Our special-machinery department builds welding cells for the group's fabrication plants, where long steel frames are still welded by hand.
We need an overhead gantry laser welding robot with a feed table, built and maintained by our own fitters.

1. Quantity: six a year.
2. Parts are up to 4 m long, 1.6 m wide (they may overhang the table) and 500 mm high. They weigh up to 1,000 kg, spread evenly.
3. The table top is 700 mm above the floor, level with our trolleys.
4. Seams up to 2.2 m long are welded in one pass.
5. The nozzle takes any heading and tilts at least 90° either way. The wrist carries 15 kg of optics and sensors.
6. Speeds: 500 mm/s on the robot's straight axes, 300°/s at the wrist, 250 mm/s for the table.
7. Parts may lie 5 mm out of place. The beam must still land within 0.3 mm of the joint.
8. We supply a 3 kW fibre laser, 1,070 nm, with a QBH plug. Its fibre bends to 150 mm radius where it moves and 100 mm where it lies still.
9. Supplies: 400 V three-phase, 9 kW at most without laser and chiller; air at 6 bar, water at 4 bar, argon at 1 bar.
10. The bay is 7 m by 15 m and open to the hall at the front. Machine height is 4.5 m at most, total mass 8 t at most. The crane hook reaches 6.5 m.
11. Operators walk in from one long side, through an opening at least 2.5 m wide and 1.9 m high. Our own doors shut it and the front.
12. Our laser room has gaps of 5 m, 0.6 m and 3 m beside the machine. Close them to EN 60825-4 so that people can see in. Stop circuits need two channels.
13. A nozzle collision must not damage the wrist. The cover glass is changed without realigning the beam.

# The design

## Who moves, and how far

A 4 m part doesn't need a 4 m robot. The bridge travels 2,500 mm and the table indexes 2,800 mm, so 4,890 mm of the slatted surface passes under an upright nozzle.

A laser doesn't push, so the loads are weight and acceleration. Estimated masses are bridge 750 kg, carriage 280, ram 80, wrist and head 20, payload 15: 1,145 kg in all.

| Choice | Taken | Alternative, and why it loses |
|---|---|---|
| Motion along the seam | Bridge travels, table only indexes | The table follows the seam: 2,345 kg with the part, at 500 mm/s, and 4 m of stroke |
| Portal | Fixed columns | A travelling portal moves its columns through the operators' opening |
| Bridge | Two girders, ram between them | One girder, ram in front: 395 kg at 225 mm twists it, about 0.16 mm at the table in mid-span |
| Bridge drive | A motor at each end | One motor: 5,000 N × 1,855 / 600 puts a 15 kN couple on the guide blocks |
| Fibre | Ends on the swivel; the beam passes through the hollow tilt joint | Fibre on the tilting head: it must follow 270° of tilt at 150 mm radius |

## A frame that stays still

The columns are 300 × 10 tube, 4,000 by 3,900 apart. At the rated 5,000 N of drive they sway 0.04 mm if their tops cannot turn and 0.16 mm if they can (FL³/12EI and FL³/3EI, shared by four). Hence the welded knees.

The side beams are 300 × 200 × 8 box. With the carriage at its near end, 708 kg sags one by 0.4 mm as a pinned beam. The knees shorten the clear span to 3,130 mm.

Each girder is 500 × 200 × 5 box. The 395 kg carriage bends the pair by 0.05 mm (PL³/48EI over 3,830 mm).

Every robot rail and rack sits on a flat bar welded to its beam, then ground. Only 0.5 mm is left for grinding, so the weldment is first straightened to 0.3. Each rail lies against stop pins in reamed holes.

## Force on each axis

- **Bridge and carriage:** 5 N m × 16 × 0.94 / 0.030 m = 2,500 N a motor. At 500 mm/s the motor turns 2,550 rpm of its 3,000. At this force the bridge gets at most 4.4 m/s², the carriage 6.3. The 5,000 N peak asks 150 N m of the gearbox, exactly its rating.
- **Ram:** 5 N m on a 20 mm lead gives 1,400 N. The hanging 115 kg would take 1,128 N of that all the time, so a 50 mm air cylinder at 5.3 bar lifts 934 N. If the air fails, the 9 N m brake still holds 2,800 N.
- **Swivel and tilt:** 1.43 N m × 80 × 0.7 = 80 N m. The payload at nozzle distance needs 15 × 9.81 × 0.325 = 48 N m. At 300°/s the motor turns 4,000 rpm, its rated speed.
- **Table:** 120 N m on a 30 mm radius gives 4,000 N, or at most 1.7 m/s² with a full load. At the 6,000 N peak the 40 mm shaft sees about 125 MPa in its bearing.

Three racks give 3,054 mm of teeth on each driven line. Jack screws set each robot pinion's mesh.

## Ten metres of table

Seven roller pairs span 6,960 mm. With 2,800 mm of feed the runners must be at least 9,760 mm long, so the table is 10,000. Slats cover 6,000 mm of it.

The price is a 2,920 mm overhang at the front. With a 4 m, 1,000 kg part at the slats' front end it carries 3.9 N/mm. Left free, with the runners alone resisting, its tip would drop at least 34 mm at 170 MPa. If the first two roller pairs took it all, each front roller would carry 13 kN, which on a 44 mm lever puts about 690 MPa into the core of its M24 stud. The 15 mm stand behind it would bend with about 260 MPa, past the 235 at which S235 yields.

So a cross beam in the bed holds one more roller under each runner, 1,420 mm ahead of the first pair. Each takes about 6 kN (11,390 N × 1,460 / 1,420, shared by two): 320 MPa in its stud and 115 in its stand. The tip then drops about 6 mm. Just before the runners reach these rollers, the first pair carries 5.6 kN a roller, half the load between the first two pairs included. A shorter part as heavy loads them more: on 2,900 mm, the most that the crane can lower, 1,000 kg brings 7.1 kN on each front roller, so 380 MPa and 140, and 7.0 kN on each of the first pair. On 1,500 mm it would already be 9.5 kN on each front roller, so 510 MPa and 185.

Under the 4 m part the runners' ends arrive there up to 4.7 mm low: 1.9 from bending, 2.1 from the slope at the first pair and 0.7 from roller play. The roller's round lifts them, which takes about 500 N of the feed's 4,000, or 650 with the shorter part. It is set 0.3 mm under the resting runner, less than the play lets the table down, so it bears before the first pair has to hold the tilt. Welding takes place over the rollers, so the drop affects loading only.

## A head that can be knocked off

Both wrist joints use the same cartridge. A water-cooled mirror turns the beam down through a 300 mm lens, and the focus lies 34 mm under the nozzle.

Seven magnets hold the gas cone with 175 N. On a 30 mm rim and a 220 mm lever it lets go at about 24 N across the tip, and a switch stops the machine. A dowel clocks the cone when it goes back. The cone's seat is steel because the magnets need it; four set screws centre it on the beam. A camera looks 30 mm ahead of the upright nozzle to find the joint.

## Made six times a year

Six a year pays for no moulds or castings. Apart from two circuit boards, everything made is cut, bent, welded, ground, turned or milled.

| Pieces | Material | Process, and what it asks |
|---|---|---|
| Columns, beams, girders, ram | S235 tube | Sawn, welded, painted |
| Rail and rack seats | S235 bar | Sawn, welded, ground, then drilled |
| Foot, head and guide plates | S235 | Laser-cut; critical holes drilled after welding |
| Hoods, carriage covers | DC01, 2 mm | Laser-cut and bent |
| Table frame; slats | S235; 6063 | Sawn; slats screwed from below |
| Runners | S355 | Bought guide profile |
| Joint housing, shield, base | 6061 | Turned, then milled for holes |
| Output flange, rotor shaft, cone seat | C45 | Turned and milled |
| Hanger, swivel plate | 6061 | Laser-cut; bores and the hanger's top milled |
| Lens tube, gas cone; nozzle | 6061; copper | Turned |

Guides, racks, motors, gearboxes, strain wave gears, ball screw, optics, curtains and laser windows are bought.

## Lines that move

One carrier of 175 mm radius serves the bridge and another the carriage. On the ram, a wide carrier takes the wrist's motor cables. A slim one of 150 mm radius takes fibre, gas and water. Clamps on ram and swivel hold most hoses, with a slack loop between for the swivel.

## Building and servicing it

1. Weld the bed and run the table in from the open front. The rollers grip the runners, so it cannot be lowered on. The empty table sags up to 1.5 mm at the two front rollers, so jack the runners level there, then set these rollers 0.3 mm under them.
2. Level the columns on their nuts, then bolt and dowel the beams.
3. Fit rails and racks, then the bridge.
4. Lower the carriage and ram as one between the girders, then add the carriage's drive and covers. The load's top rises to about 5.5 m, under the 6.5 m hook.
5. Fit the wrist joints, wired and tested on the bench, then head, lines, hoods and walls.

The carriage can park the nozzle about 780 mm beyond the table's edge on the operators' side, for changing glass. A hatch opens the ram guide, and one distributor feeds grease to its four guide blocks.

## Check against the brief

1. Six a year: met, with welding jigs and gauges but no moulds. Not costed.
2. Part size: met with the nozzle upright; 4,890 mm along, and the full 1.6 m across in any heading. Focus rises 600 mm above the table. 1,000 kg: met for drive force. Not shown at the front end of the feed, where two more rollers prop the overhang: the load that their studs may take must come from the maker, and the shortest part of that weight from the plants. Overhang drop and roller studs to be tested.
3. Table height: met, 700 mm. Loading: missed for parts longer than about 2,400 mm. In front of the portal, 2,900 mm of the slats comes clear of the front beam and its line laser, but the first 1,110 of that never passes under the upright nozzle. Inside it, with the bridge parked at the front and the carriage at the right, about 2,400 mm is open from above as far as the rear lamp, so the crane cannot lower a longer part straight to where all of it can be welded. Longer parts must come in level from the trolleys; how they cross the slats is to be worked out.
4. One-pass seam: met, 2,500 mm.
5. Heading ±180° and tilt ±135°: met by the joints; hose slack to be tested. Payload: met on torque. The breakaway cone cannot carry it, so it bolts to four M6 holes in the mirror block above.
6. Speeds: met by calculation, with nothing in hand at the wrist.
7. Within 0.3 mm: to be tested. In acceleration the ram tube alone bends about 0.2 mm at the nozzle, so seams need a run-up. With the nozzle tilted, the robot follows the path it has scanned, so the errors of its axes, 0.12 mm of rack backlash among them, are to be added up first.
8. Laser and fibre: plug met. The collimator is rated for 3 kW; mirror, lens and cover glass are to be tested at that power. The fibre's carriers keep 150 mm or more; the swivel's loop at ±180° is to be tested.
9. Supplies: power to be tested; the motors are rated 8.7 kW at the shaft and with losses could pass 9 kW together, so the control, which isn't in the model, must cap what the drives draw at 8 kW. Lamps and the 24 V supply take another 0.7 kW. Air: the cylinder needs 5.3 bar, met at rest; at full ram speed to be tested. Water and gas flow to be tested.
10. Space: met; 5.9 m wide, 12.85 m swept length, 3.95 m high at the tower. The slim carrier stays under 4.1 m with the ram up. Mass: about 7.15 t, estimated, which leaves 0.85 t for the higher walls; whether that is enough depends on the laser room's height and is to be checked.
11. Opening: met, about 3.0 m wide and 2.08 m high.
12. Guarding: missed above 2.2 m; up to there the gaps are closed and the windows certified. A nozzle tilted past level can shine over any wall and out where the crane reaches in, so the safety controller must shut off the beam past level, told by a two-channel switch on the tilt joint; the switch's cam and its place among the hoses are to be worked out. Against reflections, sheets must close the gaps to the laser room's full height, which is to be measured on site; what still leaves by the crane's opening is to be measured. Steel sheets and curtains to be tested against the beam. Buttons and door switch have two channels. The front doors stand apart from the machine, so their switches, of the same kind and one for each leaf, go loose in the box and are wired to the safety controller. The model's parts list doesn't hold them; they are ordered besides, once the leaves are counted.
13. Collision: sideways, breakaway force to be tested; missed for a blow along the nozzle, which presses the cone onto its seat. The seat must give way along the nozzle on springs, trip a second switch on the lens tube and return centred. Its stroke is to be worked out from the axes' stopping distance, and the cone shortened by as much. Glass change: met; the retaining ring needs a pin spanner.

Weak spots that stay open:
- A level nozzle reaches only seams 358 mm or more above the table; at 45° tilt the limit is 104 mm. Whether the plants have lower seams that need such tilts is to be asked.
- The bridge racks lie on the welding side of the curtains and need cleaning.
- The runners' ends pass 0.3 mm over the two front rollers and can crush a finger there. The table feeds only with all doors shut; a finger guard at these rollers is still to be designed.
- One 150 J buffer stops the table. Table and part bring 73 J, and the motor's rotor adds to that: how much is to be worked out from its inertia, then tested.

## A beam that can still get out

The model that follows still lacks the changes asked for above. Its release waits for the beam's cut-off past level, the full-height walls, a safe way to load long parts, proof of the front rollers under short heavy ones, their finger guard and the sprung cone seat.

design.py (build123d, millimetres) builds the pieces and their assembly, and ends with product, the parts list, where each made piece names the folder of its shop programs. Part 1 of 6:

FILE: design.py
"""Overhead gantry laser welding robot: portal, bridge (X), carriage (Y), ram (Z), wrist (C, B) and feed table.

The machine's X runs along the table (y here) and its Y across it (x here).
"""
import functools
import math
from collections import defaultdict, namedtuple
from contextlib import contextmanager

from build123d import *


# ------------------------------------------------------------------ sizes

PLATE, SHEET = 20, 2
FACE_STOCK = 0.5                              # comes off every seat of a rail, a rack, a drive or a wrist joint
WAY_T, STOP_PIN_D, STOP_PIN_H = PLATE - FACE_STOCK, 6, 4      # each rail lies against a row of stop pins
PITCH = {3: 0.5, 4: 0.7, 5: 0.8, 6: 1, 8: 1.25, 10: 1.5, 12: 1.75, 14: 1.5, 16: 1.5, 20: 2.5, 24: 3, 30: 1.5, 32: 1.5}
CLEARANCE = {3: 3.4, 4: 4.5, 5: 5.5, 6: 6.6, 8: 9, 10: 11, 12: 13.5, 20: 22, 24: 26}
WASHERS = {"Lock washer": 1.2, "Wedge washer": 2.5, "Washer M3": 0.5, "Washer M10": 2}
CAP_HEAD = {3: 5.5, 4: 7, 5: 8.5, 6: 10, 8: 13, 10: 16, 12: 18, 20: 30}


def grid(us, vs):
    return [(u, v) for u in us for v in vs]


def pair(half, about=0):
    return (about - half, about + half)


def row(pitch, count, about=0):
    return [about + pitch * (k - (count - 1) / 2) for k in range(count)]


def circle(diameter, count, first=0, about=(0, 0)):
    turns = [math.radians(first + 360 * k / count) for k in range(count)]
    return [(about[0] + diameter / 2 * math.cos(t), about[1] + diameter / 2 * math.sin(t)) for t in turns]


# Portal. A column's u and v point inward from its axis.
SPAN_X, SPAN_Y, HEADROOM = 4000, 3900, 2100
COLUMN_D, COLUMN_WALL = 300, 10
SOLE, SOLE_T, FOOT_D, FOOT_T, FOOT_Z, HEAD_T = 550, 25, 570, 30, 55, 30
ANCHORS, STUD_L = circle(480, 4), 160
HEAD_Z = HEADROOM - PLATE - HEAD_T
COLUMN_L = HEAD_Z - FOOT_Z - FOOT_T
GUSSET_W, GUSSET_H, GUSSET_T = 125, 230, 12
KNEE_OUT, KNEE_DROP, KNEE_W, KNEE_T, KNEE_ROOT, KNEE_TOE = 385, 480, 160, 8, 131.6, 152
HEAD_OUT, HEAD_IN, HEAD_CUT = -170, 400, 205
BEAM_W, BEAM_H, BEAM_WALL, BEAM_IN = 200, 300, 8, 125
INNER_X, INNER_Y = SPAN_X / 2 - BEAM_IN, SPAN_Y / 2 - BEAM_IN
BEAM_Z, BEAM_TOP = HEADROOM + BEAM_H / 2, HEADROOM + BEAM_H
SIDE_PAD_SCREWS, SIDE_DOWEL = [(-125, -125), (-125, 350), (168, 260), (168, 350)], (-125, 230)
CROSS_PAD_SCREWS, CROSS_DOWEL = [(180, -125), (350, -125), (260, 168), (350, 168)], (265, -125)
LAMP_L, LAMP_W, LAMP_BASE, LAMP_DEEP, LAMP_Z = 1280, 140, 35, 105, -55
SIDE_LAMP_Y, REAR_LAMP_X, LAMP_EARS = 50, -380, 655
BEACON_AT, BEACON_SCREWS = (1600, 35), 52
POINTER_AT, POINTER_SCREWS, POINTER_W, POINTER_DEEP = (20, -55), 50, 135, 100
STRUT_X, STRUT_Z, STRUT_L, STRUT_ARM, STRUT_W, STRUT_DEEP, STRUT_PITCH = -1825, 2125, 1020, 300, 44, 26, 60
STRUT_SCREWS = (30, 210)
EARTH_AT = (-2030, -1980)
SIGN_W, SIGN_H, SIGN_Z, SIGN_U, EYE_SIGN = 300, 385, 1420, 10, (150, 220)
PANE_SIGN_U, PANE_SIGNS = 625, {"Warning sign": 1670, "Small sign": 1985}

# Profile rails and blocks (HG 35, 30 and 25), racks, drives
Guide = namedtuple("Guide", "rail_w rail_h screw pitch sunk count block_w block_l height under holes tap deep")
X_GUIDE = Guide(34, 29, 8, 80, 12, 42, 70, 112, 55, 8, 25, 8, 12)
Y_GUIDE = Guide(28, 26, 8, 80, 12, 41, 60, 98, 45, 6, 20, 8, 10)
Z_GUIDE = Guide(23, 22, 6, 60, 9, 24, 48, 84, 40, 6, 17.5, 6, 8)
TRAVEL, OVERRUN, RAM_OVERRUN = 2500, 25, 10                # between the limit switches; from a switch on to its buffer
MODULE, PINION_TEETH, RACK_TEETH, RACK_W, RACK_LINE, RACK_HOLE_Z = 3, 20, 108, 29, 26, 9
TOOTH, PINION_R = math.pi * MODULE, MODULE * PINION_TEETH / 2
RACK_L = RACK_TEETH * TOOTH
RACK_SCREWS, RACK_DOWELS = row(RACK_L / 8, 8), pair(3 * RACK_L / 8)
PINION_RISE = RACK_LINE - RACK_HOLE_Z + PINION_R          # from the rack's screws to the pinion's axis
Key = namedtuple("Key", "w h sunk l")
PINION_KEY, MOTOR_KEY = Key(10, 8, 5, 32), Key(6, 6, 3.5, 20)                # DIN 6885 A
PINION_W, PINION_HUB, PINION_BORE = 28, 10, 32
GEAR_RATIO, GEAR_PILOT, GEAR_SCREWS, GEAR_STANDOFF = 16, 70, circle(88, 4, 45), 40
GEAR_NECK, GEAR_INPUT, GEAR_PLATE_SCREWS, GEAR_SLOT_Y, GEAR_SLOT_L = 95, 110, (-115, -85, 85, 115), 22.5, 25
MOTOR, MOTOR_L, MOTOR_PILOT, MOTOR_SCREWS, MOTOR_SHAFT = 105, 230, 95, circle(115, 4, 45), 19   # IEC 115 flange
MOTOR_PLUG = (0, 82, -195)
GEAR_PLATE_TOP, JACKS, JACK_T, JACK_REACH = 52, pair(65), 12, 10
BUFFER, RAM_BUFFER, STOP_L, STOP_H, TABLE_STOP_H, STOP_CROWN = 50, 30, 90, 80, 45, 32
SWITCH_L, SWITCH_GAP, SWITCH_NUT, BRACKET_T = 55, 2, 4, 6

# X ways, on the side beams
X_RAIL, X_WAY_EDGE, WAY_W, X_WAY_L, RACK_SCREW_Z = 1915, 1870, 80, 3960, 10
X_STOP = 2010

# Bridge, about its middle
BRIDGE_Y, GIRDER_Y, GIRDER_W, GIRDER_H, GIRDER_WALL, GIRDER_L, END_T = 540, 390, 200, 500, 5, 3706, 12
SHOE_Z = BEAM_TOP + WAY_T + X_GUIDE.height
SHOE_TOP = SHOE_Z + PLATE
GIRDER_Z = SHOE_TOP + 31
GIRDER_TOP = GIRDER_Z + GIRDER_H
SHOE_HALF, SHOE_OUT, SHOE_TAIL, X_BLOCKS, X_PINION_Y, PINION_NOTCH = 440, 145, 750, pair(300), 620, 45
X_RACKS_Y = BRIDGE_Y + X_PINION_Y - 76 * TOOTH
Y_RAIL, FRONT_WAY_W, Y_STOP, Y_MIDDLE = 335, 60, 398, -60      # the travel lies to the left, so that the ledge clears the right rack
LOOM_Y, LOOM_Z = -170, SHOE_TOP + 15.5                    # where the cables cross the left shoe
DUCT_W, DUCT_H, DUCT_FROM, DUCT_TO = 110, 34, -1400, -150

# Carriage, about the ram's axis at the platform's underside
RAM_X, RAM_Y = -500, 650
DECK_Z = GIRDER_TOP + WAY_T + Y_GUIDE.height
DECK_X, DECK_Y = (-200, 490), (-605, 315)
Y_RAILS = pair(Y_RAIL, BRIDGE_Y - RAM_Y)
Y_PINION_X = 115
Y_BLOCKS = pair(245, Y_PINION_X)
Y_RAIL_X = Y_MIDDLE + Y_PINION_X
Y_WAY = pair(Y_GUIDE.pitch * Y_GUIDE.count / 2 - 20, Y_RAIL_X)
Y_RACKS_X = RAM_X + Y_PINION_X + 53 * TOOTH
GUIDE_FOOT, GUIDE_KNEE, GUIDE_CHEST, GUIDE_HALF, GUIDE_FRONT, GUIDE_RIGHT, RIB_T = -1140, -640, -450, 105, -145, 180, 8
WELL_X, WELL_FRONT, TONGUE_X = -115, -378, 20
# At the lower switch the focus is on the table; at the buffer the nozzle is 23 above it, and the buffer gives 20 at most.
Z_BLOCKS, Z_RAILS, Z_RANGE = (-1055, -420), pair(32), (-232 - RAM_OVERRUN, 368 + RAM_OVERRUN)
SCREW_X, SCREW_D, SCREW_LEAD, SCREW_FOOT = 90, 32, 20, -410
NUT_D, NUT_SCREWS = 50, circle(65, 6, 30)                            # DIN 69051 flange nut
BLOCK_Z, BLOCK_H, BLOCK_SCREWS = 355, 50, grid(pair(35), (13, 37))
JOURNAL_Z, LANTERN_D, LANTERN_H, LANTERN_SCREWS = BLOCK_Z + 15, 130, 100, circle(72, 4, 45)
LANTERN_GAP, CHEEK_FRONT = 0.5, -120
Z_STOP_X, Z_STOP_Y, Z_BRACKET_Y = 160, 75, -66
CYLINDER_X, CYLINDER_Z, CYLINDER_L, FLOAT_L = -80, -198, 730, 60
NOSE_X, NOSE_FRONT, NOSE_Z = (-133, 497), -950, (-62, 58)
NOSE_SCREWS, LID_FRONT_SCREWS, LID_SIDE_SCREWS, LID_SCREW_Z = (-80, 40, 230, 450), (-60, 420), (-880, -680), 47
BOX_X, BOX_Y, BOX_STEP, BOX_TOP = (-130, 290), (-450, 142), (200, -130), 538
BOX_LUGS = [((-130, -300), 180), ((-130, 100), 180), ((290, -200), 0), ((150, 142), 90)]
KEY_SWITCH, SIDE_EYE, LID_EYES, EYE_T = (-75, 360), (-420, 335), grid((-90, 240), [-150]), 6
TOWER_X, TOWER, TOWER_H = 77, 245, 318
REGULATOR_AT, FILTER_AT, AIR_VALVE_AT = (445, -380, 165), (40, -800), (50, -735)
HATCH_AT, HATCH, HATCH_SCREWS, GREASE_AT = (-68, -745), (95, 160), grid(pair(38), pair(70)), (52, -1075)
LEDGE_Z, LEDGE_L, LOOM_X = -700, 480, 140

# Ram, about the underside of its flange
RAM_Z, RAM, RAM_WALL, RAM_L = 1545, 100, 6, 1415
RAM_WAY_W, RAM_WAY_BAR, RAM_RAIL_Z = 90, 15, 745
RAM_WAY_T, FLANGE_T = RAM_WAY_BAR - FACE_STOCK, PLATE - FACE_STOCK
GUIDE_BACK = RAM / 2 + RAM_WAY_T + Z_GUIDE.height
CAP_Z, CAP_SCREWS, LUG_Z, LOOM_HOLE_Z = FLANGE_T + RAM_L + PLATE, grid(pair(28), pair(28)), 840, 130
FLANGE_HALF, FLANGE_TONGUE, HAND_HOLE_Z = 75, 170, 65
MOUNT_PILOT, MOUNT_SCREWS, MOUNT_DOWEL = 100, circle(125, 6), (0, -62.5)     # wrist mount: 100 H7, six M8 on 125
SERVICE_X, SERVICE_TOP, SERVICE_T, SERVICE_FACE = (112, 340), 325, 8, -32.5
VALVES, HEAD_BOX_AT, HOSE_CLAMP_Z = [(140, 250), (195, 250)], (392, 202), 90

# Wrist cartridge, from its output face inward
JOINT_D, JOINT_L, BASE_D = 126, 150, 148
ROLLER_Z, ROLLER_W, ROLLER_BORE, ROLLER_D = 12, 15, 55, 120                  # RU85
INNER_SCREWS, OUTER_SCREWS = circle(65, 8, 22.5), circle(105, 8, 22.5)
TOOL_PILOT, TOOL_SCREWS, TOOL_DOWEL = 30, circle(65, 4, 45), (0, 26)
CUP_Z, CUP_SCREWS, SPLINE_Z, SPLINE_D, SPLINE_SCREWS = ROLLER_Z + ROLLER_W, circle(30, 6), 54, 85, circle(75, 8)
WALL_Z, FRONT_BEARING_Z, STATOR_Z, STATOR_L, REAR_BEARING_Z = 64, 69, 78, 22, 102
SHIELD_Z, BASE_Z, BRAKE_Z, BRAKE_L, ENCODER_Z = 104, 114, 116, 14, 131
SHIELD_SCREWS, CARTRIDGE_SCREWS, BRAKE_SCREWS = circle(108, 4, 45), circle(137, 6, 15), circle(56, 3, 60)
LEAD_HOLE, SOCKET_AT, COLLIMATOR_SCREWS = (37, 0), (33, 0), circle(37, 4, 45)
SHAFT_END, SHAFT_FLAT, LINER_D = 24, 11.2, 18
CUP_DOWELS, POCKET_Z, SOCKET_Z, SOCKET_POSTS, COLLIMATOR_PILOT, COLLIMATOR_L = circle(30, 3, 30), 147, 143, grid([37], pair(14)), 22, 165
GASKET_T = 2
GASKET_Z = POCKET_Z - 0.7 * GASKET_T

# Wrist and head, about the meeting of C and B
B_DROP, B_FACE, SWIVEL_T, HANGER_SCREWS, HANGER_DOWELS = 105, -20, 15, (-35, 0, 35), pair(57)
WRIST_Z = RAM_Z - JOINT_L - B_DROP
HANGER_X, HANGER_TOP = B_FACE + JOINT_L, B_DROP - SWIVEL_T
OPTIC_X, MIRROR_BLOCK, MIRROR_BLOCK_L, MIRROR_GRIP, MIRROR_D = -70, 70, 90, 50, 32
OPTIC_SCREWS, WATER_PORTS, MIRROR_DOWEL = grid(pair(20), pair(11.5)), grid([0], pair(9)), (-23, 0)
LENS_TUBE_L, LENS_D, CONE_L, NOZZLE_L, OPTIC_D = 70, 28.5, 140, 80, 60
REACH = MIRROR_BLOCK / 2 + LENS_TUBE_L + CONE_L + NOZZLE_L
CAMERA_AT, CAMERA_LEAN, CAMERA, CAMERA_SCREWS = (176, 143), 27, (112, 60, 270), grid(pair(30), (45, 100))
ARM_SCREWS, ARM_T, CAMERA_TOE = grid([HANGER_X + PLATE / 2], (40, 85)), 6, 13
CLAMP_T, CLAMP_H, HOSE_POST_X, HOSE_POST_H, HOSE_POST_SCREWS = 15, 34, 160, 55, pair(20)
JET_FRAME_SCREWS, JET_AT, JET_LEAN, JET_L, JET_SCREWS = grid([-100], pair(10)), (-178, -10), 17.5, 395, pair(12)

# Cable carriers: width, height, bend radius, moving run, fixed run, pitch of the ribs, their width and height
Carrier = namedtuple("Carrier", "w h r moving fixed pitch rib proud")
LONG_CARRIER = Carrier(130, 60, 175, 713, 1070, 34, 24, 2.5)
WIDE_CARRIER = Carrier(190, 50, 125, 1590, 190, 85, 48, 9)
SLIM_CARRIER = Carrier(86, 35, 150, 1700, 175, 24, 15, 3)
CARRIER_SCREW, ANCHOR_L, ANCHOR_T, SEAT = 22, 50, 3, 50
X_CARRIER_X, Y_CARRIER_Y, Y_CARRIER_END, Y_SEAT_X, WIDE_CARRIER_Z, SLIM_CARRIER_X, SLIM_CARRIER_Z = -2190, -170, 60, -103, -40, 285, 285
TROUGH_W, TROUGH_H, X_TROUGH_L, Y_TROUGH, TROUGH_BRACKETS = 180, 32, 1500, (-1620, -40), (-1450, -830, -210)
X_CARRIER_Z = SHOE_TOP + SEAT + LONG_CARRIER.h / 2 - LONG_CARRIER.r          # heights of the bends' centres
Y_CARRIER_Z = DECK_Z + NOSE_Z[0] + SHEET + SEAT + ANCHOR_T + LONG_CARRIER.h / 2 - LONG_CARRIER.r
TROUGH_DROP = LONG_CARRIER.r + LONG_CARRIER.h / 2 + ANCHOR_T + SHEET
X_ANCHOR_Y = BRIDGE_Y + LONG_CARRIER.moving - LONG_CARRIER.fixed
Y_ANCHOR_X = RAM_X + Y_CARRIER_END - LONG_CARRIER.moving + LONG_CARRIER.fixed
INLET_Y, INLET_L, INLET_EARS = -2080, 260, 142

# I/O box and its board
IO_BOX, IO_SCREWS, IO_LID_SCREWS, IO_PORTS, IO_PORT_Z = (95, 155, 52), grid([0], pair(65)), grid(pair(41), pair(71)), (-20, 0, 20), 22
BOARD, BOARD_SCREWS, BOARD_Z, TERMINAL_Y = (72, 110, 1.6), grid(pair(31), pair(35)), 9, 48

# Hoods over the side beams
HOOD_OUT, HOOD_TOP, HOOD_LOW, HOOD_HALF, WINDOW_TOP, WINDOW_HALF = 2330, 3080, 2105, 2400, 2870, 1780
HOOD_TUBE, HOOD_RIBS, JAMB_STRIP_W = 40, pair(700, HOOD_HALF / 2), 130
HOOD_ARM_Z = X_CARRIER_Z - TROUGH_DROP - HOOD_TUBE
ROOF_SCREWS, WALL_SCREWS, CURTAIN_SCREW = (1930, 2230), (2260, 2620, 2980), 1970
CURTAIN_X, CURTAIN_LOW, CURTAIN_HALF, PLEATS, PLEAT_DEEP = 1900, 2530, 1950, 52, 40

# Table and bed, about the table's middle
TABLE_AT, TABLE_W, SECTION_L, TABLE_TOP, TABLE_TRAVEL = (-305, 1300), 1290, 5000, 700, 2800
SLAT_W, SLAT_T, SLAT_L, SLAT_FROM, SLAT_HOLE, SKIN_T, TABLE_TUBE = 120, 12, 6000, -4950, 37, 5, 60
SLATS, SKIN_SCREWS, EDGE_HOLES = row(SLAT_W + 3, 10, -TABLE_TUBE / 2), (-1100, -300), row(500, 10)
SKIN_Z = TABLE_TOP - SLAT_T - SKIN_T
SKINS, CROSS_TUBES = row(SECTION_L / 2, 4), [y for middle in pair(SECTION_L / 2) for y in row(810, 7, middle)]
SLAT_SCREWS = [y + dy for y in SKINS[:3] for dy in SKIN_SCREWS]              # from below
SLAT_ROWS = [x - math.copysign(SLAT_HOLE, x) for x in SLATS]
RUNNER_X, RUNNER_H, RUNNER_LEG, RUNNER_T = 430, 100, 50, 10
RUNNER_Z = SKIN_Z - TABLE_TUBE - RUNNER_H / 2
SLEEPER, SLEEPER_L, SLEEPERS, ROLLERS = 100, 1400, row(1400, 8), row(1160, 7)      # none of these rollers leaves its runner at either end of the feed; the two front ones below do
BED_X, BED_W, BED_H, STAND_X = 560, 100, 300, 525
BED_TOP = SLEEPER + BED_H
# Two more rollers prop the front overhang from below: 0.5 under the runners as drawn, 0.3 once the table rests on its own rollers
PROP_X, PROP_Y, PROP_Z, PROP_SEAT = 390, SLEEPERS[0], RUNNER_Z - RUNNER_H / 2 - 0.5 - 79.6 / 2, BED_TOP - 15
FEED_Y, FEED_RACK_Z, FEED_FACE, FEED_SHAFT_X, FEED_HUB, FEED_DISC = -2100, RUNNER_Z - 30, -775, -722, 36, 14
FEED_Z, FEED_BEARING = FEED_RACK_Z - PINION_RISE, (40, 80, 23)
FEED_STANDS, FEED_STAND_T, FEED_COVER_SCREWS = (-STAND_X, -650), 25, circle(100, 4, 45)
FEED_CASE, FEED_FOOT, FEED_SCREWS, PEDESTAL = 350, 150, grid(pair(140), pair(155)), 200
FEED_SHAFT_L = -RUNNER_X + 0.5 + PINION_W - FEED_SHAFT_X
STRIKER_Y, STRIKER_W, STRIKER_Z = 1500, 120, 290

# Guard walls
WALL_H, POST, BAY, NARROW_BAY, SILL_H, PANE_Z, WALL_FIXINGS = 2200, 60, 1000, 620, 100, (1080, 2070), (160, 2110)
LEFT_WALL, RETURN_WALL, RIGHT_WALL, STOP_BUTTON = (-2960, -580), (-2898, 4420), (2580, 4500), (285, 1010)
BUTTON_SCREWS, BUTTON_OUT, COLUMN_BUTTON_Z, DOOR_SWITCH_Z = pair(25), 55, 1200, 1900

# Materials and finishes
S235, DC01, C45, STAINLESS, AL, COPPER = "mild steel S235", "steel DC01", "steel C45", "stainless steel 304", "aluminium 6061-T6", "copper"
NAVY, SKY, CREAM, GREY = "#232c6e paint", "#5d9cc6 paint", "#dcd9c2 paint", "#a3a597 paint"
DARK, WHITE, YELLOW = "#26282e paint", "#f2f3f5 paint", "#e2cf22 paint"
ALLOY, BLACKED = "aluminium", "blackened steel"

# ------------------------------------------------------------------ features

WAYS = {"+x": Vector(1, 0, 0), "-x": Vector(-1, 0, 0), "+y": Vector(0, 1, 0), "-y": Vector(0, -1, 0), "+z": Vector(0, 0, 1), "-z": Vector(0, 0, -1)}
CUT = Mode.SUBTRACT
Hole = namedtuple("Hole", "kind d mouth along depth blind")
Stock = namedtuple("Stock", "section axis centre start end")
Turning = namedtuple("Turning", "outside inside")
Facing = namedtuple("Facing", "side spans stock")
PIECES, MAKERS, FEATURES = {}, {}, [[]]      # FEATURES[-1]: the holes, facings, stock and profiles of the piece in hand


def piece(name, entry, function):
    """Lists a piece, builds it once, and keeps its features with it."""
    @functools.cache
    def make():
        FEATURES.append([])
        shape = function()
        make.features = FEATURES.pop()
        return shape
    make.title, PIECES[name], MAKERS[name] = name, entry, make
    return make


def title(function):
    return function.__name__.removeprefix("make_").replace("_", " ").capitalize()


def made(material, finish, **more):
    return lambda f: piece(title(f), {"folder": f.__name__.removeprefix("make_"), "material": material, "finish": finish, **more}, f)


def bought(what, grams, finish="steel", material="steel", **more):
    return lambda f: piece(title(f), {"bought": what, "grams": grams, "finish": finish, "material": material, **more}, f)


def stud(d, z0, z1, pitch=None):
    return [{"male": True, "d": d, "pitch": pitch or PITCH[d], "from": [0, 0, z0], "to": [0, 0, z1]}]


def toward(axis, sign):
    return ("+" if sign > 0 else "-") + axis


def spot(axis, uv, level):
    """The point at uv across an axis and at level along it."""
    return Vector({"x": (level, *uv), "y": (uv[0], level, uv[1]), "z": (*uv, level)}[axis[-1]])


def block(xs, ys, zs, mode=Mode.ADD):
    with Locations(tuple(sum(span) / 2 for span in (xs, ys, zs))):
        Box(*(abs(b - a) for a, b in (xs, ys, zs)), mode=mode)


def boss(d, span, axis="z", spots=((0, 0),), mode=Mode.ADD):
    with Locations(*[Plane(spot(axis, uv, sum(span) / 2), z_dir=WAYS["+" + axis[-1]]) for uv in spots]):
        Cylinder(d / 2, abs(span[1] - span[0]), mode=mode)


def outline(points, plane=Plane.XY, radius=0):
    """A closed sketch through the points, its corners rounded."""
    with BuildSketch(plane) as sketch:
        turning = sum(a[0] * b[1] - a[1] * b[0] for a, b in zip(points, points[1:] + points[:1]))
        Polygon(*(points if turning > 0 else points[::-1]), align=None)
        if radius:
            fillet(sketch.vertices(), radius)
    return sketch.sketch


def oblong(us, vs, plane=Plane.XY, radius=0):
    return outline([(us[0], vs[0]), (us[1], vs[0]), (us[1], vs[1]), (us[0], vs[1])], plane, radius)


def slots(spots, length, width, turn=0, plane=Plane.XY):
    with BuildSketch(plane) as sketch:
        with Locations(*spots):
            SlotOverall(length, width, rotation=turn)
    return sketch.sketch


def drill(d, side, spots, level, depth, kind="plain", blind=False):
    """Holes that enter from that side at level. Kinds: plain, tap, ream, bore, counterbore, countersink."""
    along = -WAYS[side]
    boss(d, (level, level + depth * sum(along)), side, spots, CUT)
    FEATURES[-1] += [Hole(kind, d, spot(side, uv, level), along, depth, blind) for uv in spots]


def clear(size, side, spots, level, depth):
    drill(CLEARANCE[size], side, spots, level, depth)


def tap(size, side, spots, level, depth, blind=False):
    """Tapped holes; a blind one is drilled two pitches deeper than its thread."""
    drill(size, side, spots, level, depth, "tap", blind)
    if blind:
        boss(size - PITCH[size], (level, level - (depth + 2 * PITCH[size]) * sum(WAYS[side])), side, spots, CUT)


def counterbore(size, side, spots, level, depth, sunk):
    clear(size, side, spots, level, depth)
    drill(CAP_HEAD[size] + 1, side, spots, level, sunk, "counterbore", True)


@contextmanager
def slanted(place):
    """The holes that follow are drilled from this place."""
    first = len(FEATURES[-1])
    with Locations(place):
        yield
    moved = lambda v: (place * Pos(v)).position
    FEATURES[-1][first:] = [h._replace(mouth=moved(h.mouth), along=moved(h.along) - place.position) for h in FEATURES[-1][first:]]


def faced(p, side, xs, ys, zs):
    """Takes the stock within these spans off that side, and leaves a true face."""
    spans = [sorted(span) for span in (xs, ys, zs)]
    room = Solid.make_box(*(b - a for a, b in spans), Plane(tuple(a for a, _ in spans)))
    FEATURES[-1].append(Facing(side, spans, p.part & room))
    block(*spans, CUT)


def bar(axis, span, centre=(0, 0), **section):
    """A length of stock: a round or box tube, a flat, or a channel with its back on the axis."""
    across = {"x": "+y", "y": "+z", "z": "+x"}[axis]
    kind, wall = section["type"], section.get("wall")
    with BuildSketch(Plane(spot(axis, centre, span[0]), x_dir=WAYS[across], z_dir=WAYS["+" + axis])) as sketch:
        if kind == "tube":
            Circle(section["d"] / 2)
            Circle(section["d"] / 2 - wall, mode=CUT)
        elif kind == "box":
            section["r"] = 2 * wall
            RectangleRounded(section["w"], section["h"], 2 * wall)
            RectangleRounded(section["w"] - 2 * wall, section["h"] - 2 * wall, wall, mode=CUT)
        elif kind == "channel":
            Rectangle(section["w"], section["h"], align=(Align.CENTER, Align.MIN))
            with Locations((0, wall)):
                Rectangle(section["w"] - 2 * wall, section["h"], align=(Align.CENTER, Align.MIN), mode=CUT)
        else:
            Rectangle(section["w"], section["h"])
    extrude(sketch.sketch, span[1] - span[0])
    FEATURES[-1].append(Stock(section, axis, spot(axis, centre, 0), *span))


def steps(z, *lands):
    """A turned contour from z on, as (radius, z). A land is (diameter, to z), or (diameter, diameter, to z) for a cone."""
    points = []
    for *diameters, end in lands:
        points += [p for p in ((diameters[0] / 2, z), (diameters[-1] / 2, end)) if p not in points[-1:]]
        z = end
    return points


def turned(outside, inside=(), lead_in=0.4):
    """Revolves the contours about z, with a lead-in chamfer on every square outer corner."""
    loop = [Vector(*p) for p in [*outside, *(inside[::-1] or [(0, outside[-1][1]), (0, outside[0][1])])]]
    corners = []
    for before, here, after in zip(loop[-1:] + loop, loop, loop[1:] + loop[:1]):
        a, b = here - before, after - here
        sharp = here.X and a.normalized().cross(b.normalized()).Z > 0.999 and min(a.length, b.length) > 3 * lead_in
        corners.append([(p.X, p.Y) for p in ([here - a.normalized() * lead_in, here + b.normalized() * lead_in] if sharp else [here])])
    revolve(outline(sum(corners, []), Plane.XZ), Axis.Z)
    FEATURES[-1].append(Turning(sum(corners[:len(outside)], []), sum(corners[len(outside):], [])[::-1] if inside else []))


def folded(points, t, length, plane, radius=None):
    """Sheet whose middle runs through the points, bent at each to an inside radius of one thickness or the one given."""
    radius, points = radius or t, [Vector(*p) for p in points]
    ways = [(b - a).normalized() for a, b in zip(points, points[1:])]
    normals = [Vector(-w.Y, w.X) for w in ways]
    mitres = [normals[0], *((m + n) / (1 + m.dot(n)) for m, n in zip(normals, normals[1:])), normals[-1]]
    faces = {side: [p + m * side * t / 2 for p, m in zip(points, mitres)] for side in (-1, 1)}
    with BuildSketch(plane) as sketch:
        Polygon(*[(p.X, p.Y) for p in faces[-1] + faces[1][::-1]], align=None)
        for k, (a, b) in enumerate(zip(ways, ways[1:]), 1):
            for side in (-1, 1):
                fillet(sketch.vertices().sort_by_distance(faces[side][k])[0], radius + t * (a.cross(b).Z * side < 0))
    extrude(sketch.sketch, length)


def across_y(y):
    """The plane of x and z at y; sketches on it extrude toward -y."""
    return Plane.XZ.offset(-y)


def across_x(x):
    """The plane of y and z at x; sketches on it extrude toward +x."""
    return Plane.YZ.offset(x)


def hexagon(flats, span, mode=Mode.ADD):
    extrude(outline(circle(flats / math.cos(math.pi / 6), 6), Plane.XY.offset(span[0])), span[1] - span[0], mode=mode)


def rail_holes(guide, about=0):
    return row(guide.pitch, guide.count, about)


def stop_pins(guide, side, about=0, across=0):
    """Along one flank of a rail, a pin beside every fourth screw."""
    return grid(rail_holes(guide, about)[::4], [across + side * (guide.rail_w + STOP_PIN_D) / 2])


def pin_seats(spots, level):
    drill(STOP_PIN_D - 0.02, "+z", spots, level, level, "ream")


def block_holes(guide, centres):
    return [hole for u, v in centres for hole in grid(pair(guide.holes, u), pair(guide.holes, v))]


def rack_holes(about, holes=RACK_SCREWS):
    return [middle + hole for middle in row(RACK_L, 3, about) for hole in holes]


def rack_seat(side, about, z, level, depth, blind=True):
    """The racks are set level and to pitch with a gauge rack, screwed tight, and then reamed for their dowels."""
    tap(8, side, grid(rack_holes(about), [z]), level, depth, blind)
    drill(7.98, side, grid(rack_holes(about, RACK_DOWELS), [z]), level, depth, "ream", blind)


def carrier_holes(carrier, about=0):
    return pair(carrier.w / 2 - 9, about)


def anchor_holes(carrier, about=0):
    return pair(carrier.w / 2 + 12, about)


# ------------------------------------------------------------------ standard parts

def make_fastener(standard, d, length=0):
    with BuildPart() as p:
        if standard in ("ISO4762", "ISO7380", "ISO10642", "ISO4026", "ROD"):
            boss(d, (-length, 0))
        if standard == "ISO4762":
            boss(CAP_HEAD[d], (0, d))
            hexagon(round(0.8 * d), (d / 2, d), CUT)
        elif standard == "ISO7380":
            rim = {4: 3.8, 5: 4.75, 6: 5.25}[d]
            revolve(outline([(0, 0), (rim, 0), (0.9 * rim, 0.22 * d), (0.4 * d, 0.55 * d), (0, 0.55 * d)], Plane.XZ), Axis.Z)
            hexagon(0.6 * d, (0.2 * d, d), CUT)
        elif standard == "ISO10642":
            Cone(d / 2, 1.12 * d, 0.62 * d, align=(Align.CENTER, Align.CENTER, Align.MAX))
            hexagon(0.6 * d, (-0.4 * d, 0), CUT)
        elif standard == "ISO4026":
            hexagon(d / 2, (-d / 2, 0), CUT)
        elif standard == "ISO7089":
            bore, outside = {3: (3.2, 7), 10: (10.5, 20)}[d]
            boss(outside, (0, WASHERS[f"Washer M{d}"]))
            boss(bore, (0, d), mode=CUT)
        elif standard == "ISO4032":
            hexagon(math.ceil(1.5 * d), (0, NUT_H[d]))
            boss(d, (0, d), mode=CUT)
        elif standard == "ISO2338":
            boss(d, (0, length))
            chamfer(p.edges().filter_by(GeomType.CIRCLE), d / 10)
    return p.part


NUT_H = {5: 4.7, 20: 18, 24: 21.5}
FASTENERS = {"Cap screw": "ISO4762", "Button screw": "ISO7380", "Sunk screw": "ISO10642", "Stud": "ROD", "Nut": "ISO4032", "Dowel": "ISO2338",
             "Set screw": "ISO4026", "Washer": "ISO7089"}


def list_fastener(name):
    kind, size = name.rsplit(" ", 1)
    entry = {"bought": f"{FASTENERS[kind]} {size}", **({"finish": "zinc steel"} if kind in ("Sunk screw", "Button screw") else {})}
    piece(name, entry, lambda: make_fastener(FASTENERS[kind], *map(int, size.lstrip("M").split("x"))))


def ring(bore, outside, width):
    with BuildPart() as p:
        turned(steps(0, (outside, width)), steps(0, (bore, width)), 0.3)
    return p.part


def race(bore, outside, width, inner):
    """One ring of a bearing."""
    play = 0 if inner else 0.04
    d, rise = (bore + outside) / 2 - width / 6 + 2 * play, width / 6
    track = steps(0, (d, width / 2 - rise), (d, d + 2 * rise, width / 2), (d + 2 * rise, d, width / 2 + rise), (d, width))
    seat = steps(0, (bore if inner else outside, width))
    with BuildPart() as p:
        turned(*((track, seat) if inner else (seat, track)), 0.3)
    return p.part


# ------------------------------------------------------------------ portal

@made(S235, DARK)
def make_sole_plate():
    with BuildPart() as p:
        extrude(oblong(pair(SOLE / 2), pair(SOLE / 2), radius=10), SOLE_T)
        tap(24, "+z", ANCHORS, SOLE_T, SOLE_T)
        clear(20, "+z", grid(pair(235), pair(235)), SOLE_T, SOLE_T)      # for floor anchors
    return p.part


@made(S235, NAVY)
def make_foot_plate():
    with BuildPart() as p:
        boss(FOOT_D, (0, FOOT_T))
        drill(25, "+z", ANCHORS, FOOT_T, FOOT_T)
        drill(80, "+z", [(0, 0)], FOOT_T, FOOT_T)       # vents the column
    return p.part


@made(S235, NAVY)
def make_column_tube():
    with BuildPart() as p:
        bar("z", (0, COLUMN_L), type="tube", d=COLUMN_D, wall=COLUMN_WALL)
    return p.part


@made(S235, NAVY)
def make_foot_gusset():
    with BuildPart() as p:
        extrude(outline([(12, 0), (GUSSET_W, 0), (GUSSET_W, 15), (12, GUSSET_H), (0, GUSSET_H), (0, 12)]), GUSSET_T)
    return p.part


@made(S235, NAVY)
def make_knee_cheek():
    with BuildPart() as p:
        extrude(outline([(KNEE_ROOT, 0), (KNEE_ROOT, -KNEE_DROP), (KNEE_TOE, -KNEE_DROP), (KNEE_OUT, 0)]), KNEE_T)
    return p.part


@made(S235, NAVY)
def make_knee_strip():
    with BuildPart() as p:
        block((0, math.hypot(KNEE_OUT - KNEE_TOE, KNEE_DROP)), pair(KNEE_W / 2), (0, KNEE_T))
    return p.part


@made(S235, NAVY)
def make_head_plate():
    with BuildPart() as p:
        extrude(outline([(HEAD_OUT, HEAD_OUT), (HEAD_IN, HEAD_OUT), (HEAD_IN, HEAD_CUT), (HEAD_CUT, HEAD_IN), (HEAD_OUT, HEAD_IN)], radius=8), HEAD_T)
        clear(20, "+z", SIDE_PAD_SCREWS + CROSS_PAD_SCREWS, HEAD_T, HEAD_T)
        drill(15.98, "+z", [SIDE_DOWEL, CROSS_DOWEL], HEAD_T, HEAD_T, "ream")
    return p.part


def pad(corners, screws, dowel):
    """Dowelled and screwed to its head plate while it is tacked to the beam, so that the weld takes up the tolerances."""
    with BuildPart() as p:
        extrude(outline(corners, radius=8), PLATE)
        clear(20, "+z", screws, PLATE, PLATE)
        drill(16.02, "+z", [dowel], PLATE, PLATE, "ream")
    return p.part


@made(S235, NAVY)
def make_side_pad():
    return pad([(HEAD_OUT, HEAD_OUT), (BEAM_IN, HEAD_OUT), (BEAM_IN, BEAM_IN), (HEAD_CUT, HEAD_CUT), (HEAD_CUT, HEAD_IN), (HEAD_OUT, HEAD_IN)], SIDE_PAD_SCREWS, SIDE_DOWEL)


@made(S235, NAVY)
def make_cross_pad():
    seam = 4
    return pad([(BEAM_IN + seam, HEAD_OUT), (HEAD_IN, HEAD_OUT), (HEAD_IN, HEAD_CUT), (HEAD_CUT + seam, HEAD_CUT), (BEAM_IN + seam, BEAM_IN)], CROSS_PAD_SCREWS, CROSS_DOWEL)


def side_beam(hand):
    with BuildPart() as p:
        bar("y", pair(INNER_Y + BEAM_W), type="box", w=BEAM_H, h=BEAM_W, wall=BEAM_WALL)
        inner = "+x" if hand < 0 else "-x"
        tap(6, inner, grid(pair(LAMP_EARS, SIDE_LAMP_Y), [LAMP_Z]), -hand * BEAM_W / 2, BEAM_WALL)
        if hand < 0:
            tap(6, inner, grid(pair(BEACON_SCREWS, BEACON_AT[0]), [BEACON_AT[1]]), BEAM_W / 2, BEAM_WALL)
            tap(8, "+z", [(EARTH_AT[0] + INNER_X + BEAM_W / 2, EARTH_AT[1])], BEAM_H / 2, BEAM_WALL)
    return p.part


@made(S235, NAVY)
def make_left_beam():
    return side_beam(-1)


@made(S235, NAVY)
def make_right_beam():
    return side_beam(1)


@made(S235, NAVY)
def make_beam_cap():
    with BuildPart() as p:
        extrude(oblong(pair(BEAM_W / 2 - 4), pair(BEAM_H / 2 - 4), radius=12), 5)
        drill(8, "+z", [(0, -120)], 5, 5)               # vent
    return p.part


@made(S235, NAVY)
def make_front_beam():
    with BuildPart() as p:
        bar("x", pair(INNER_X - 1), type="box", w=BEAM_W, h=BEAM_H, wall=BEAM_WALL)
        tap(6, "-y", grid(pair(POINTER_SCREWS, POINTER_AT[0]), [POINTER_AT[1] + 22]), -BEAM_W / 2, BEAM_WALL)
        tap(8, "-y", [(STRUT_X, STRUT_Z + z - BEAM_Z) for z in STRUT_SCREWS], -BEAM_W / 2, BEAM_WALL)
    return p.part


@made(S235, NAVY)
def make_rear_beam():
    with BuildPart() as p:
        bar("x", pair(INNER_X - 1), type="box", w=BEAM_W, h=BEAM_H, wall=BEAM_WALL)
        tap(6, "-y", grid(pair(LAMP_EARS, REAR_LAMP_X), [LAMP_Z]), -BEAM_W / 2, BEAM_WALL)
    return p.part


# A way is clamped to a straight jig beam while it is welded on, so that the fillets take up the tube's bow and twist; the weldment is then
# straightened to 0.3. Seat and rack face are cut in one setting, on the way grinder in place of a portal mill
def x_way(hand):
    """The seat of an X rail, about the rail's middle. The racks lie on its inner edge."""
    edge, ys = X_WAY_EDGE - X_RAIL, pair(X_WAY_L / 2)
    raw = edge - FACE_STOCK
    with BuildPart() as p:
        bar("y", ys, (hand * (raw + WAY_W / 2), PLATE / 2), type="rect", w=PLATE, h=WAY_W)
        faced(p, "+z", (hand * raw, hand * (raw + WAY_W)), ys, (WAY_T, PLATE))
        faced(p, toward("x", -hand), (hand * raw, hand * edge), ys, (0, PLATE))
        tap(8, "+z", grid([0], rail_holes(X_GUIDE)), WAY_T, WAY_T)
        pin_seats([(x, y) for y, x in stop_pins(X_GUIDE, -hand)], WAY_T)
        rack_seat(toward("x", -hand), X_RACKS_Y, RACK_SCREW_Z, hand * edge, 14)
    return p.part


@made(S235, CREAM)
def make_left_way():
    return x_way(-1)


@made(S235, CREAM)
def make_right_way():
    return x_way(1)


def stop_plate(height):
    """Stands lengthwise, so that the blow runs in its plane."""
    with BuildPart() as p:
        block((0, STOP_L), (0, height + STOP_CROWN), (0, PLATE))
        tap(10, "-x", [(height, PLATE / 2)], 0, 16, True)
    return p.part


@made(S235, NAVY)
def make_bridge_stop():
    return stop_plate(STOP_H)


def switch_bracket(ahead):
    """Holds a limit switch so far ahead of its stop."""
    with BuildPart() as p:
        block((-15, ahead + PLATE), pair(15), (0, BRACKET_T))
        drill(12.5, "+z", [(0, 0)], BRACKET_T, BRACKET_T)
    return p.part


@made(S235, DARK)
def make_switch_bracket():
    return switch_bracket(BUFFER + OVERRUN)


def buffer(size, thread):
    with BuildPart() as p:
        turned(steps(-1.25 * thread, (thread, 0), (size, 4), (size, 0.8 * size, size)))
    return p.part


@bought("cellular buffer 50 x 50 on a steel base, M10 stud, 150 J", 120, "black rubber", threads=stud(10, 0, -12.5))
def make_buffer():
    return buffer(BUFFER, 10)


@bought("cellular buffer 30 x 30 on a steel base, M8 stud, 30 J in 20 mm", 40, "black rubber", threads=stud(8, 0, -10))
def make_ram_buffer():
    """Ram, payload, screw and rotor act as 185 kg: 23 J at full speed."""
    return buffer(RAM_BUFFER, 8)


@bought("inductive limit switch M12 x 1, 4 mm range, 24 V PNP, normally closed", 30, "nickel", "brass", threads=stud(12, 0, SWITCH_L - 8, 1))
def make_limit_switch():
    with BuildPart() as p:
        turned(steps(0, (12, SWITCH_L - 8), (10, SWITCH_L)))
    return p.part


def thin_nut(what, grams, d, pitch, flats, height, name):
    def build():
        with BuildPart() as p:
            hexagon(flats, (0, height))
            boss(d, (0, height), mode=CUT)
        return p.part
    thread = {"male": False, "d": d, "pitch": pitch, "from": [0, 0, 0], "to": [0, 0, height]}
    return piece(name, {"bought": what, "grams": grams, "finish": "steel", "material": "steel", "threads": [thread]}, build)


make_switch_nut = thin_nut("sensor nut M12 x 1", 4, 12, 1, 17, SWITCH_NUT, "Switch nut")
make_panel_nut = thin_nut("panel nut M16 x 1.5", 4, 16, 1.5, 19, 4, "Panel nut")
make_weld_nut = thin_nut("weld nut DIN 929 M4", 1.5, 4, PITCH[4], 9, 3.5, "Weld nut")


@bought("serrated lock washer 8.4 x 13 x 1.2", 0.7)
def make_lock_washer():
    return ring(8.4, 13, WASHERS["Lock washer"])


@bought("wedge lock washer 6.5 x 13.5 x 2.5", 2)
def make_wedge_washer():
    return ring(6.5, 13.5, WASHERS["Wedge washer"])


@bought("ring terminal M8 for 10 mm2", 5, "copper", "copper")
def make_earth_lug():
    with BuildPart() as p:
        extrude(slots([(-7, 0)], 30, 16), 1.5)
        block((-32, -18), pair(3.5), (0, 7))
        boss(8.4, (0, 1.5), mode=CUT)
    return p.part


@bought("sealed tube luminaire 230 V 2 x 36 W, class II", 2600, "#e6e3d3 plastic", "PC")
def make_lamp():
    with BuildPart() as p:
        extrude(oblong(pair(LAMP_L / 2 - 2), pair(LAMP_W / 2 - 2), Plane.XY.offset(LAMP_BASE), 50), LAMP_DEEP - LAMP_BASE)
        fillet(p.edges().group_by(Axis.Z)[-1], 45)
        extrude(oblong(pair(LAMP_L / 2), pair(LAMP_W / 2), radius=35), LAMP_BASE)
        for x in row(LAMP_L / 4, 4):          # the diffuser's clips
            block(pair(12, x), pair(LAMP_W / 2 + 2), pair(15, LAMP_BASE))
        block(pair(LAMP_EARS + 12), pair(15), (0, 4))
        clear(6, "+z", grid(pair(LAMP_EARS), [0]), 4, 4)
    return p.part


BEACON = "laser warning beacon 24 V 3 W"


@bought(BEACON, 220, "#d8d4bc plastic", "PC")
def make_beacon_base():
    with BuildPart() as p:
        extrude(oblong(pair(42), pair(60), radius=8), 70)
        block(pair(BEACON_SCREWS + 10), pair(15), (0, 4))
        clear(6, "+z", grid(pair(BEACON_SCREWS), [0]), 4, 4)
    return p.part


@bought(BEACON, 60, "#a8402c plastic", "PC")
def make_beacon_dome():
    with BuildPart() as p:
        boss(76, (70, 140))
        fillet(p.edges().group_by(Axis.Z)[-1], 30)
    return p.part


@made(S235, DARK)
def make_pointer_bracket():
    with BuildPart() as p:
        folded([(-1.5, 40), (-1.5, -1.5), (-POINTER_DEEP, -1.5)], 3, POINTER_W, across_x(-POINTER_W / 2))
        clear(6, "-y", grid(pair(POINTER_SCREWS), [22]), -3, 3)
        clear(5, "+z", grid(pair(30), [-60]), 0, 3)
    return p.part


@bought("line laser 24 V 5 mW in a stepped housing", 700, "#3c3e3c paint", "aluminium")
def make_line_pointer():
    with BuildPart() as p:
        for half, front, zs in ((62, 98, (0, 52)), (54, 84, (52, 76)), (44, 70, (76, 100))):
            block(pair(half), (-front, -8), zs)
            block(pair(half + 3), (-front - 3, -8), (zs[1] - 4, zs[1]))
        tap(5, "-z", grid(pair(30), [-60]), 0, 10, True)
    return p.part


def strut(length):
    half = (STRUT_W - SHEET) / 2
    with BuildPart() as p:
        folded([(-half, 0), (-half, SHEET / 2 - STRUT_DEEP), (half, SHEET / 2 - STRUT_DEEP), (half, 0)], SHEET, length, Plane.XY)
        extrude(slots(grid([0], row(STRUT_PITCH, length // STRUT_PITCH, length / 2)), 36, 9, 90, across_y(-10)), STRUT_DEEP, mode=CUT)
    return p.part


@made(DC01, "zinc steel")
def make_strut():
    return strut(STRUT_L)


@made(DC01, "zinc steel")
def make_strut_arm():
    return strut(STRUT_ARM)


@made(S235, "zinc steel")
def make_strut_spacer():
    with BuildPart() as p:
        bar("y", (SHEET - STRUT_DEEP, 0), type="tube", d=20, wall=5)
    return p.part


@made(DC01, "zinc steel")
def make_strut_corner():
    with BuildPart() as p:
        extrude(outline([(0, 0), (-50, 0), (-50, -6), (-6, -60), (0, -60)]), SHEET)
    return p.part


@made(S235, NAVY)
def make_sign_bar():
    with BuildPart() as p:
        block(pair(30), pair(SIGN_H - 10), (0, 5))
    return p.part


def sign(width, height):
    with BuildPart() as p:
        extrude(oblong(pair(width / 2), pair(height / 2), radius=5), SHEET)
    return p.part


@made("aluminium 5052-H32", WHITE)
def make_warning_sign():
    return sign(SIGN_W, SIGN_H)


@made("aluminium 5052-H32", YELLOW)
def make_danger_sign():
    return sign(SIGN_W - 15, SIGN_H)


@made("aluminium 5052-H32", WHITE)
def make_goggles_sign():
    return sign(*EYE_SIGN)


@made("aluminium 5052-H32", WHITE)
def make_small_sign():
    return sign(EYE_SIGN[0], EYE_SIGN[0])


# ------------------------------------------------------------------ hoods, drawn for the right side about the beam's inner face

HOOD_W = HOOD_OUT - INNER_X
POST_U = HOOD_W - SHEET - HOOD_TUBE / 2
HOOD_UNDER = HOOD_TOP - SHEET
HOOD_SECTION = dict(type="box", w=HOOD_TUBE, h=HOOD_TUBE, wall=5)


@made(S235, NAVY)
def make_hood_outrigger():
    with BuildPart() as p:
        bar("x", (BEAM_W, POST_U - HOOD_TUBE / 2), type="rect", w=HOOD_TUBE, h=HOOD_TUBE)
    return p.part


@made(S235, NAVY)
def make_hood_post():
    with BuildPart() as p:
        bar("z", (0, HOOD_UNDER - HOOD_ARM_Z), **HOOD_SECTION)
        tap(5, "+x", [(0, z - HOOD_ARM_Z) for z in WALL_SCREWS], HOOD_TUBE / 2, 5)
    return p.part


@made(S235, NAVY)
def make_hood_rafter():
    with BuildPart() as p:
        bar("x", (10, POST_U - HOOD_TUBE / 2), **HOOD_SECTION)
        tap(5, "+z", [(x - INNER_X, 0) for x in ROOF_SCREWS], HOOD_TUBE / 2, 5)
        tap(5, "-z", [(CURTAIN_SCREW - INNER_X, 0)], -HOOD_TUBE / 2, 5)
    return p.part


def roof(rafter):
    """A quarter of a hood's length; its rafter lies off its middle."""
    lip = HOOD_W + SHEET / 2 + 0.5
    with BuildPart() as p:
        folded([(SHEET / 2, WINDOW_TOP - HOOD_TOP), (SHEET / 2, -SHEET / 2), (lip, -SHEET / 2), (lip, -30)], SHEET, ROOF_L, across_y(ROOF_L / 2))
        drill(6.6, "+z", [(x - INNER_X, rafter) for x in ROOF_SCREWS], 0, SHEET)
    return p.part


ROOF_L = HOOD_HALF / 2 - 0.5
ROOFS = pair(ROOF_L / 2, HOOD_HALF / 2)


@made(DC01, SKY)
def make_front_roof():
    return roof(HOOD_RIBS[0] - ROOFS[0])


@made(DC01, SKY)
def make_rear_roof():
    return roof(HOOD_RIBS[1] - ROOFS[1])


@made(DC01, SKY)
def make_hood_wall():
    with BuildPart() as p:
        folded([(-SHEET / 2, HOOD_TOP - HOOD_LOW - 8), (-SHEET / 2, SHEET / 2), (-60, SHEET / 2)], SHEET, HOOD_HALF - 2, across_y(HOOD_HALF / 2 - 1))
        drill(6.6, "+x", [(y - HOOD_HALF / 2, z - HOOD_LOW) for y, z in grid(HOOD_RIBS, WALL_SCREWS)], 0, SHEET)
    return p.part


@made(DC01, SKY)
def make_hood_end():
    with BuildPart() as p:
        extrude(oblong((0, HOOD_W + SHEET), (0, HOOD_TOP - HOOD_LOW), radius=2 * SHEET), SHEET)
    return p.part


def jamb(sill):
    """The panel beside the window, notched over the side beam up to sill."""
    end, notch = HOOD_HALF - 0.5 - WINDOW_HALF, INNER_Y + BEAM_W + 8 - WINDOW_HALF
    with BuildPart() as p:
        extrude(outline([(0, 0), (0, sill - WINDOW_TOP), (notch, sill - WINDOW_TOP), (notch, HOOD_LOW - WINDOW_TOP), (end, HOOD_LOW - WINDOW_TOP), (end, 0)]), SHEET)
    return p.part


@made(DC01, SKY)
def make_front_jamb():
    return jamb(BEAM_TOP + PLATE + 3)


@made(DC01, SKY)
def make_rear_jamb():
    return jamb(SHOE_TOP + 10.5)


@made(DC01, CREAM)
def make_jamb_strip():
    """Covers the edge of the right hood's window, where the curtain ends."""
    with BuildPart() as p:
        extrude(oblong((0, JAMB_STRIP_W), (BEAM_TOP + PLATE + 3 - WINDOW_TOP, 0), radius=2 * SHEET), SHEET)
    return p.part


@bought("pleated laser curtain 3900 x 505 on a steel top strip", 9000, "#1d1b1e paint", "PVC")
def make_curtain():
    drop = HOOD_UNDER - HOOD_TUBE - CURTAIN_LOW
    folds = [(PLEAT_DEEP * (k % 2), CURTAIN_HALF * (k / PLEATS - 1)) for k in range(2 * PLEATS + 1)]
    with BuildPart() as p:
        extrude(outline(folds + [(x + 3, y) for x, y in folds[::-1]]), -drop)
        block((-5, CURTAIN_SCREW - CURTAIN_X + 15), pair(CURTAIN_HALF), (-3, 0))
        clear(5, "+z", grid([CURTAIN_SCREW - CURTAIN_X], [s * y for s in (-1, 1) for y in HOOD_RIBS]), 0, 3)
    return p.part


# ------------------------------------------------------------------ guard walls; the rest of the laser room is left out

@made(S235, NAVY)
def make_post_foot():
    with BuildPart() as p:
        block(pair(POST / 2), (-POST / 2, 180), (0, PLATE))            # reaches out behind the wall
        clear(12, "+z", grid([0], (65, 155)), PLATE, PLATE)
    return p.part


@made(S235, SKY)
def make_wall_post():
    with BuildPart() as p:
        bar("z", (PLATE, WALL_H), type="box", w=POST, h=POST, wall=5)
        tap(5, "+y", grid(pair(POST / 4), WALL_FIXINGS), POST / 2, 5)
    return p.part


def wall_rail(bay, height):
    with BuildPart() as p:
        bar("x", (POST / 2, bay - POST / 2), type="box", w=POST - 10, h=height, wall=2)
        drill(6, "+y", [(bay / 2, 0)], POST / 2 - 5, 2)                # vent
    return p.part


def wall_sheet(bay, button=False):
    with BuildPart() as p:
        block((1, bay - 1), (PLATE + 8, WALL_H), (0, 1.5))
        extrude(oblong((POST, bay - POST), PANE_Z, radius=8), 1.5, mode=CUT)
        drill(6.6, "+z", grid((POST / 4, bay - POST / 4), WALL_FIXINGS), 1.5, 1.5)
        if button:
            clear(5, "+z", [(STOP_BUTTON[0] + u, STOP_BUTTON[1]) for u in BUTTON_SCREWS], 1.5, 1.5)
    return p.part


WINDOW = "laser safety window {} x 1030 x 4, dyed filter acrylic, OD 7 at 1030 to 1100 nm, certified to EN 60825-4"

def pane(bay):
    with BuildPart() as p:
        extrude(oblong((POST - 20, bay - POST + 20), (PANE_Z[0] - 20, PANE_Z[1] + 20), radius=8), 4)
    return p.part


@made(S235, NAVY)
def make_wall_sill():
    return wall_rail(BAY, SILL_H)


@made(S235, SKY)
def make_wall_head():
    return wall_rail(BAY, POST)


@made(DC01, SKY)
def make_wall_sheet():
    return wall_sheet(BAY)


@made(DC01, SKY)
def make_button_sheet():
    return wall_sheet(BAY, True)


@bought(WINDOW.format(920), 4500, "clear", "acrylic")
def make_wall_pane():
    return pane(BAY)


@made(S235, NAVY)
def make_narrow_sill():
    return wall_rail(NARROW_BAY, SILL_H)


@made(S235, SKY)
def make_narrow_head():
    return wall_rail(NARROW_BAY, POST)


@made(DC01, SKY)
def make_narrow_sheet():
    return wall_sheet(NARROW_BAY)


@bought(WINDOW.format(540), 2650, "clear", "acrylic")
def make_narrow_pane():
    return pane(NARROW_BAY)


@bought("emergency stop button in a box, 24 V, two normally closed channels", 250, "#c9b93a plastic", "PC")
def make_stop_button():
    with BuildPart() as p:
        extrude(oblong(pair(38), pair(36), radius=6), 60)
        turned(steps(60, (22, 76), (40, 84), (40, 28, 90)))
        tap(5, "-z", grid(BUTTON_SCREWS, [0]), 0, 12, True)
    return p.part


@bought("coded door interlock switch, ISO 14119 type 4, 24 V, two safety channels", 90, "#30332f plastic", "PBT-GF30")
def make_door_switch():
    """On the door post."""
    with BuildPart() as p:
        extrude(oblong(pair(38), pair(13), radius=3), 20)
        tap(5, "-z", grid(BUTTON_SCREWS, [0]), 0, 12, True)
    return p.part


@made(S235, NAVY)
def make_button_plate():
    """Welded on by its edge."""
    with BuildPart() as p:
        block((-BUTTON_OUT, 40), pair(36), (-4, 0))
        clear(5, "+z", grid(BUTTON_SCREWS, [0]), 0, 4)
    return p.part


# ------------------------------------------------------------------ bed and table

@made(S235, DARK)
def make_sleeper():
    with BuildPart() as p:
        bar("x", pair(SLEEPER_L / 2), type="box", w=SLEEPER, h=SLEEPER, wall=5)
        clear(12, "-z", grid(pair(SLEEPER_L / 2 - 30), [0]), -SLEEPER / 2, 5)      # for floor anchors, drawn tight through the open ends
    return p.part


@made(S235, DARK)
def make_bed_beam():
    with BuildPart() as p:
        bar("y", pair(SECTION_L / 2), type="box", w=BED_H, h=BED_W, wall=5)
    return p.part


@made(S235, DARK)
def make_roller_stand():
    """The wide hole lets each roller be levelled by 2 either way, which also sets the feed pinion's mesh. The cross tubes pass 26 above it, clear of a finger."""
    height = RUNNER_Z - BED_TOP
    with BuildPart() as p:
        extrude(outline([(-80, 0), (80, 0), (40, height + 24), (-40, height + 24)]), 15)
        drill(28, "+z", [(0, height)], 15, 15)
    return p.part


@made(S235, DARK)
def make_prop_beam():
    """Joins the bed beams above the front sleeper."""
    with BuildPart() as p:
        bar("x", pair(BED_X - BED_W / 2), type="box", w=SLEEPER, h=SLEEPER, wall=8)
        drill(6, "-z", [(0, 0)], -SLEEPER / 2, 8)                      # vent
    return p.part


@made(S235, DARK)
def make_prop_stand():
    """The wide hole lets its roller be set to the runner's underside."""
    height = PROP_Z - PROP_SEAT
    with BuildPart() as p:
        extrude(oblong(pair(SLEEPER / 2), (0, height + 24)), 15)
        drill(28, "+z", [(0, height)], 15, 15)
    return p.part


@bought("combined radial and axial track roller 79.6 with long M24 stud", 1400, threads=stud(24, 35, -45))
def make_track_roller():
    """A nut on each side of the stand sets its axial roller to 0.05 from the runner's web, within 5 either way."""
    reach = STAND_X - RUNNER_X - RUNNER_T - 0.05
    with BuildPart() as p:
        turned(steps(-45, (24, reach - 42), (45, reach - 36), (79.6, reach - 3), (24, reach)), lead_in=1)
        hexagon(10, (-45, -37), CUT)
    return p.part


@made(S235, DARK)
def make_table_stop():
    return stop_plate(TABLE_STOP_H)


@made(S235, DARK)
def make_feed_bracket():
    """Stands out from the bed, under the outer feed stand."""
    with BuildPart() as p:
        bar("x", (FEED_STANDS[1] - FEED_STAND_T - 15, -BED_X - BED_W / 2), (0, -75), type="box", w=250, h=150, wall=8)
    return p.part
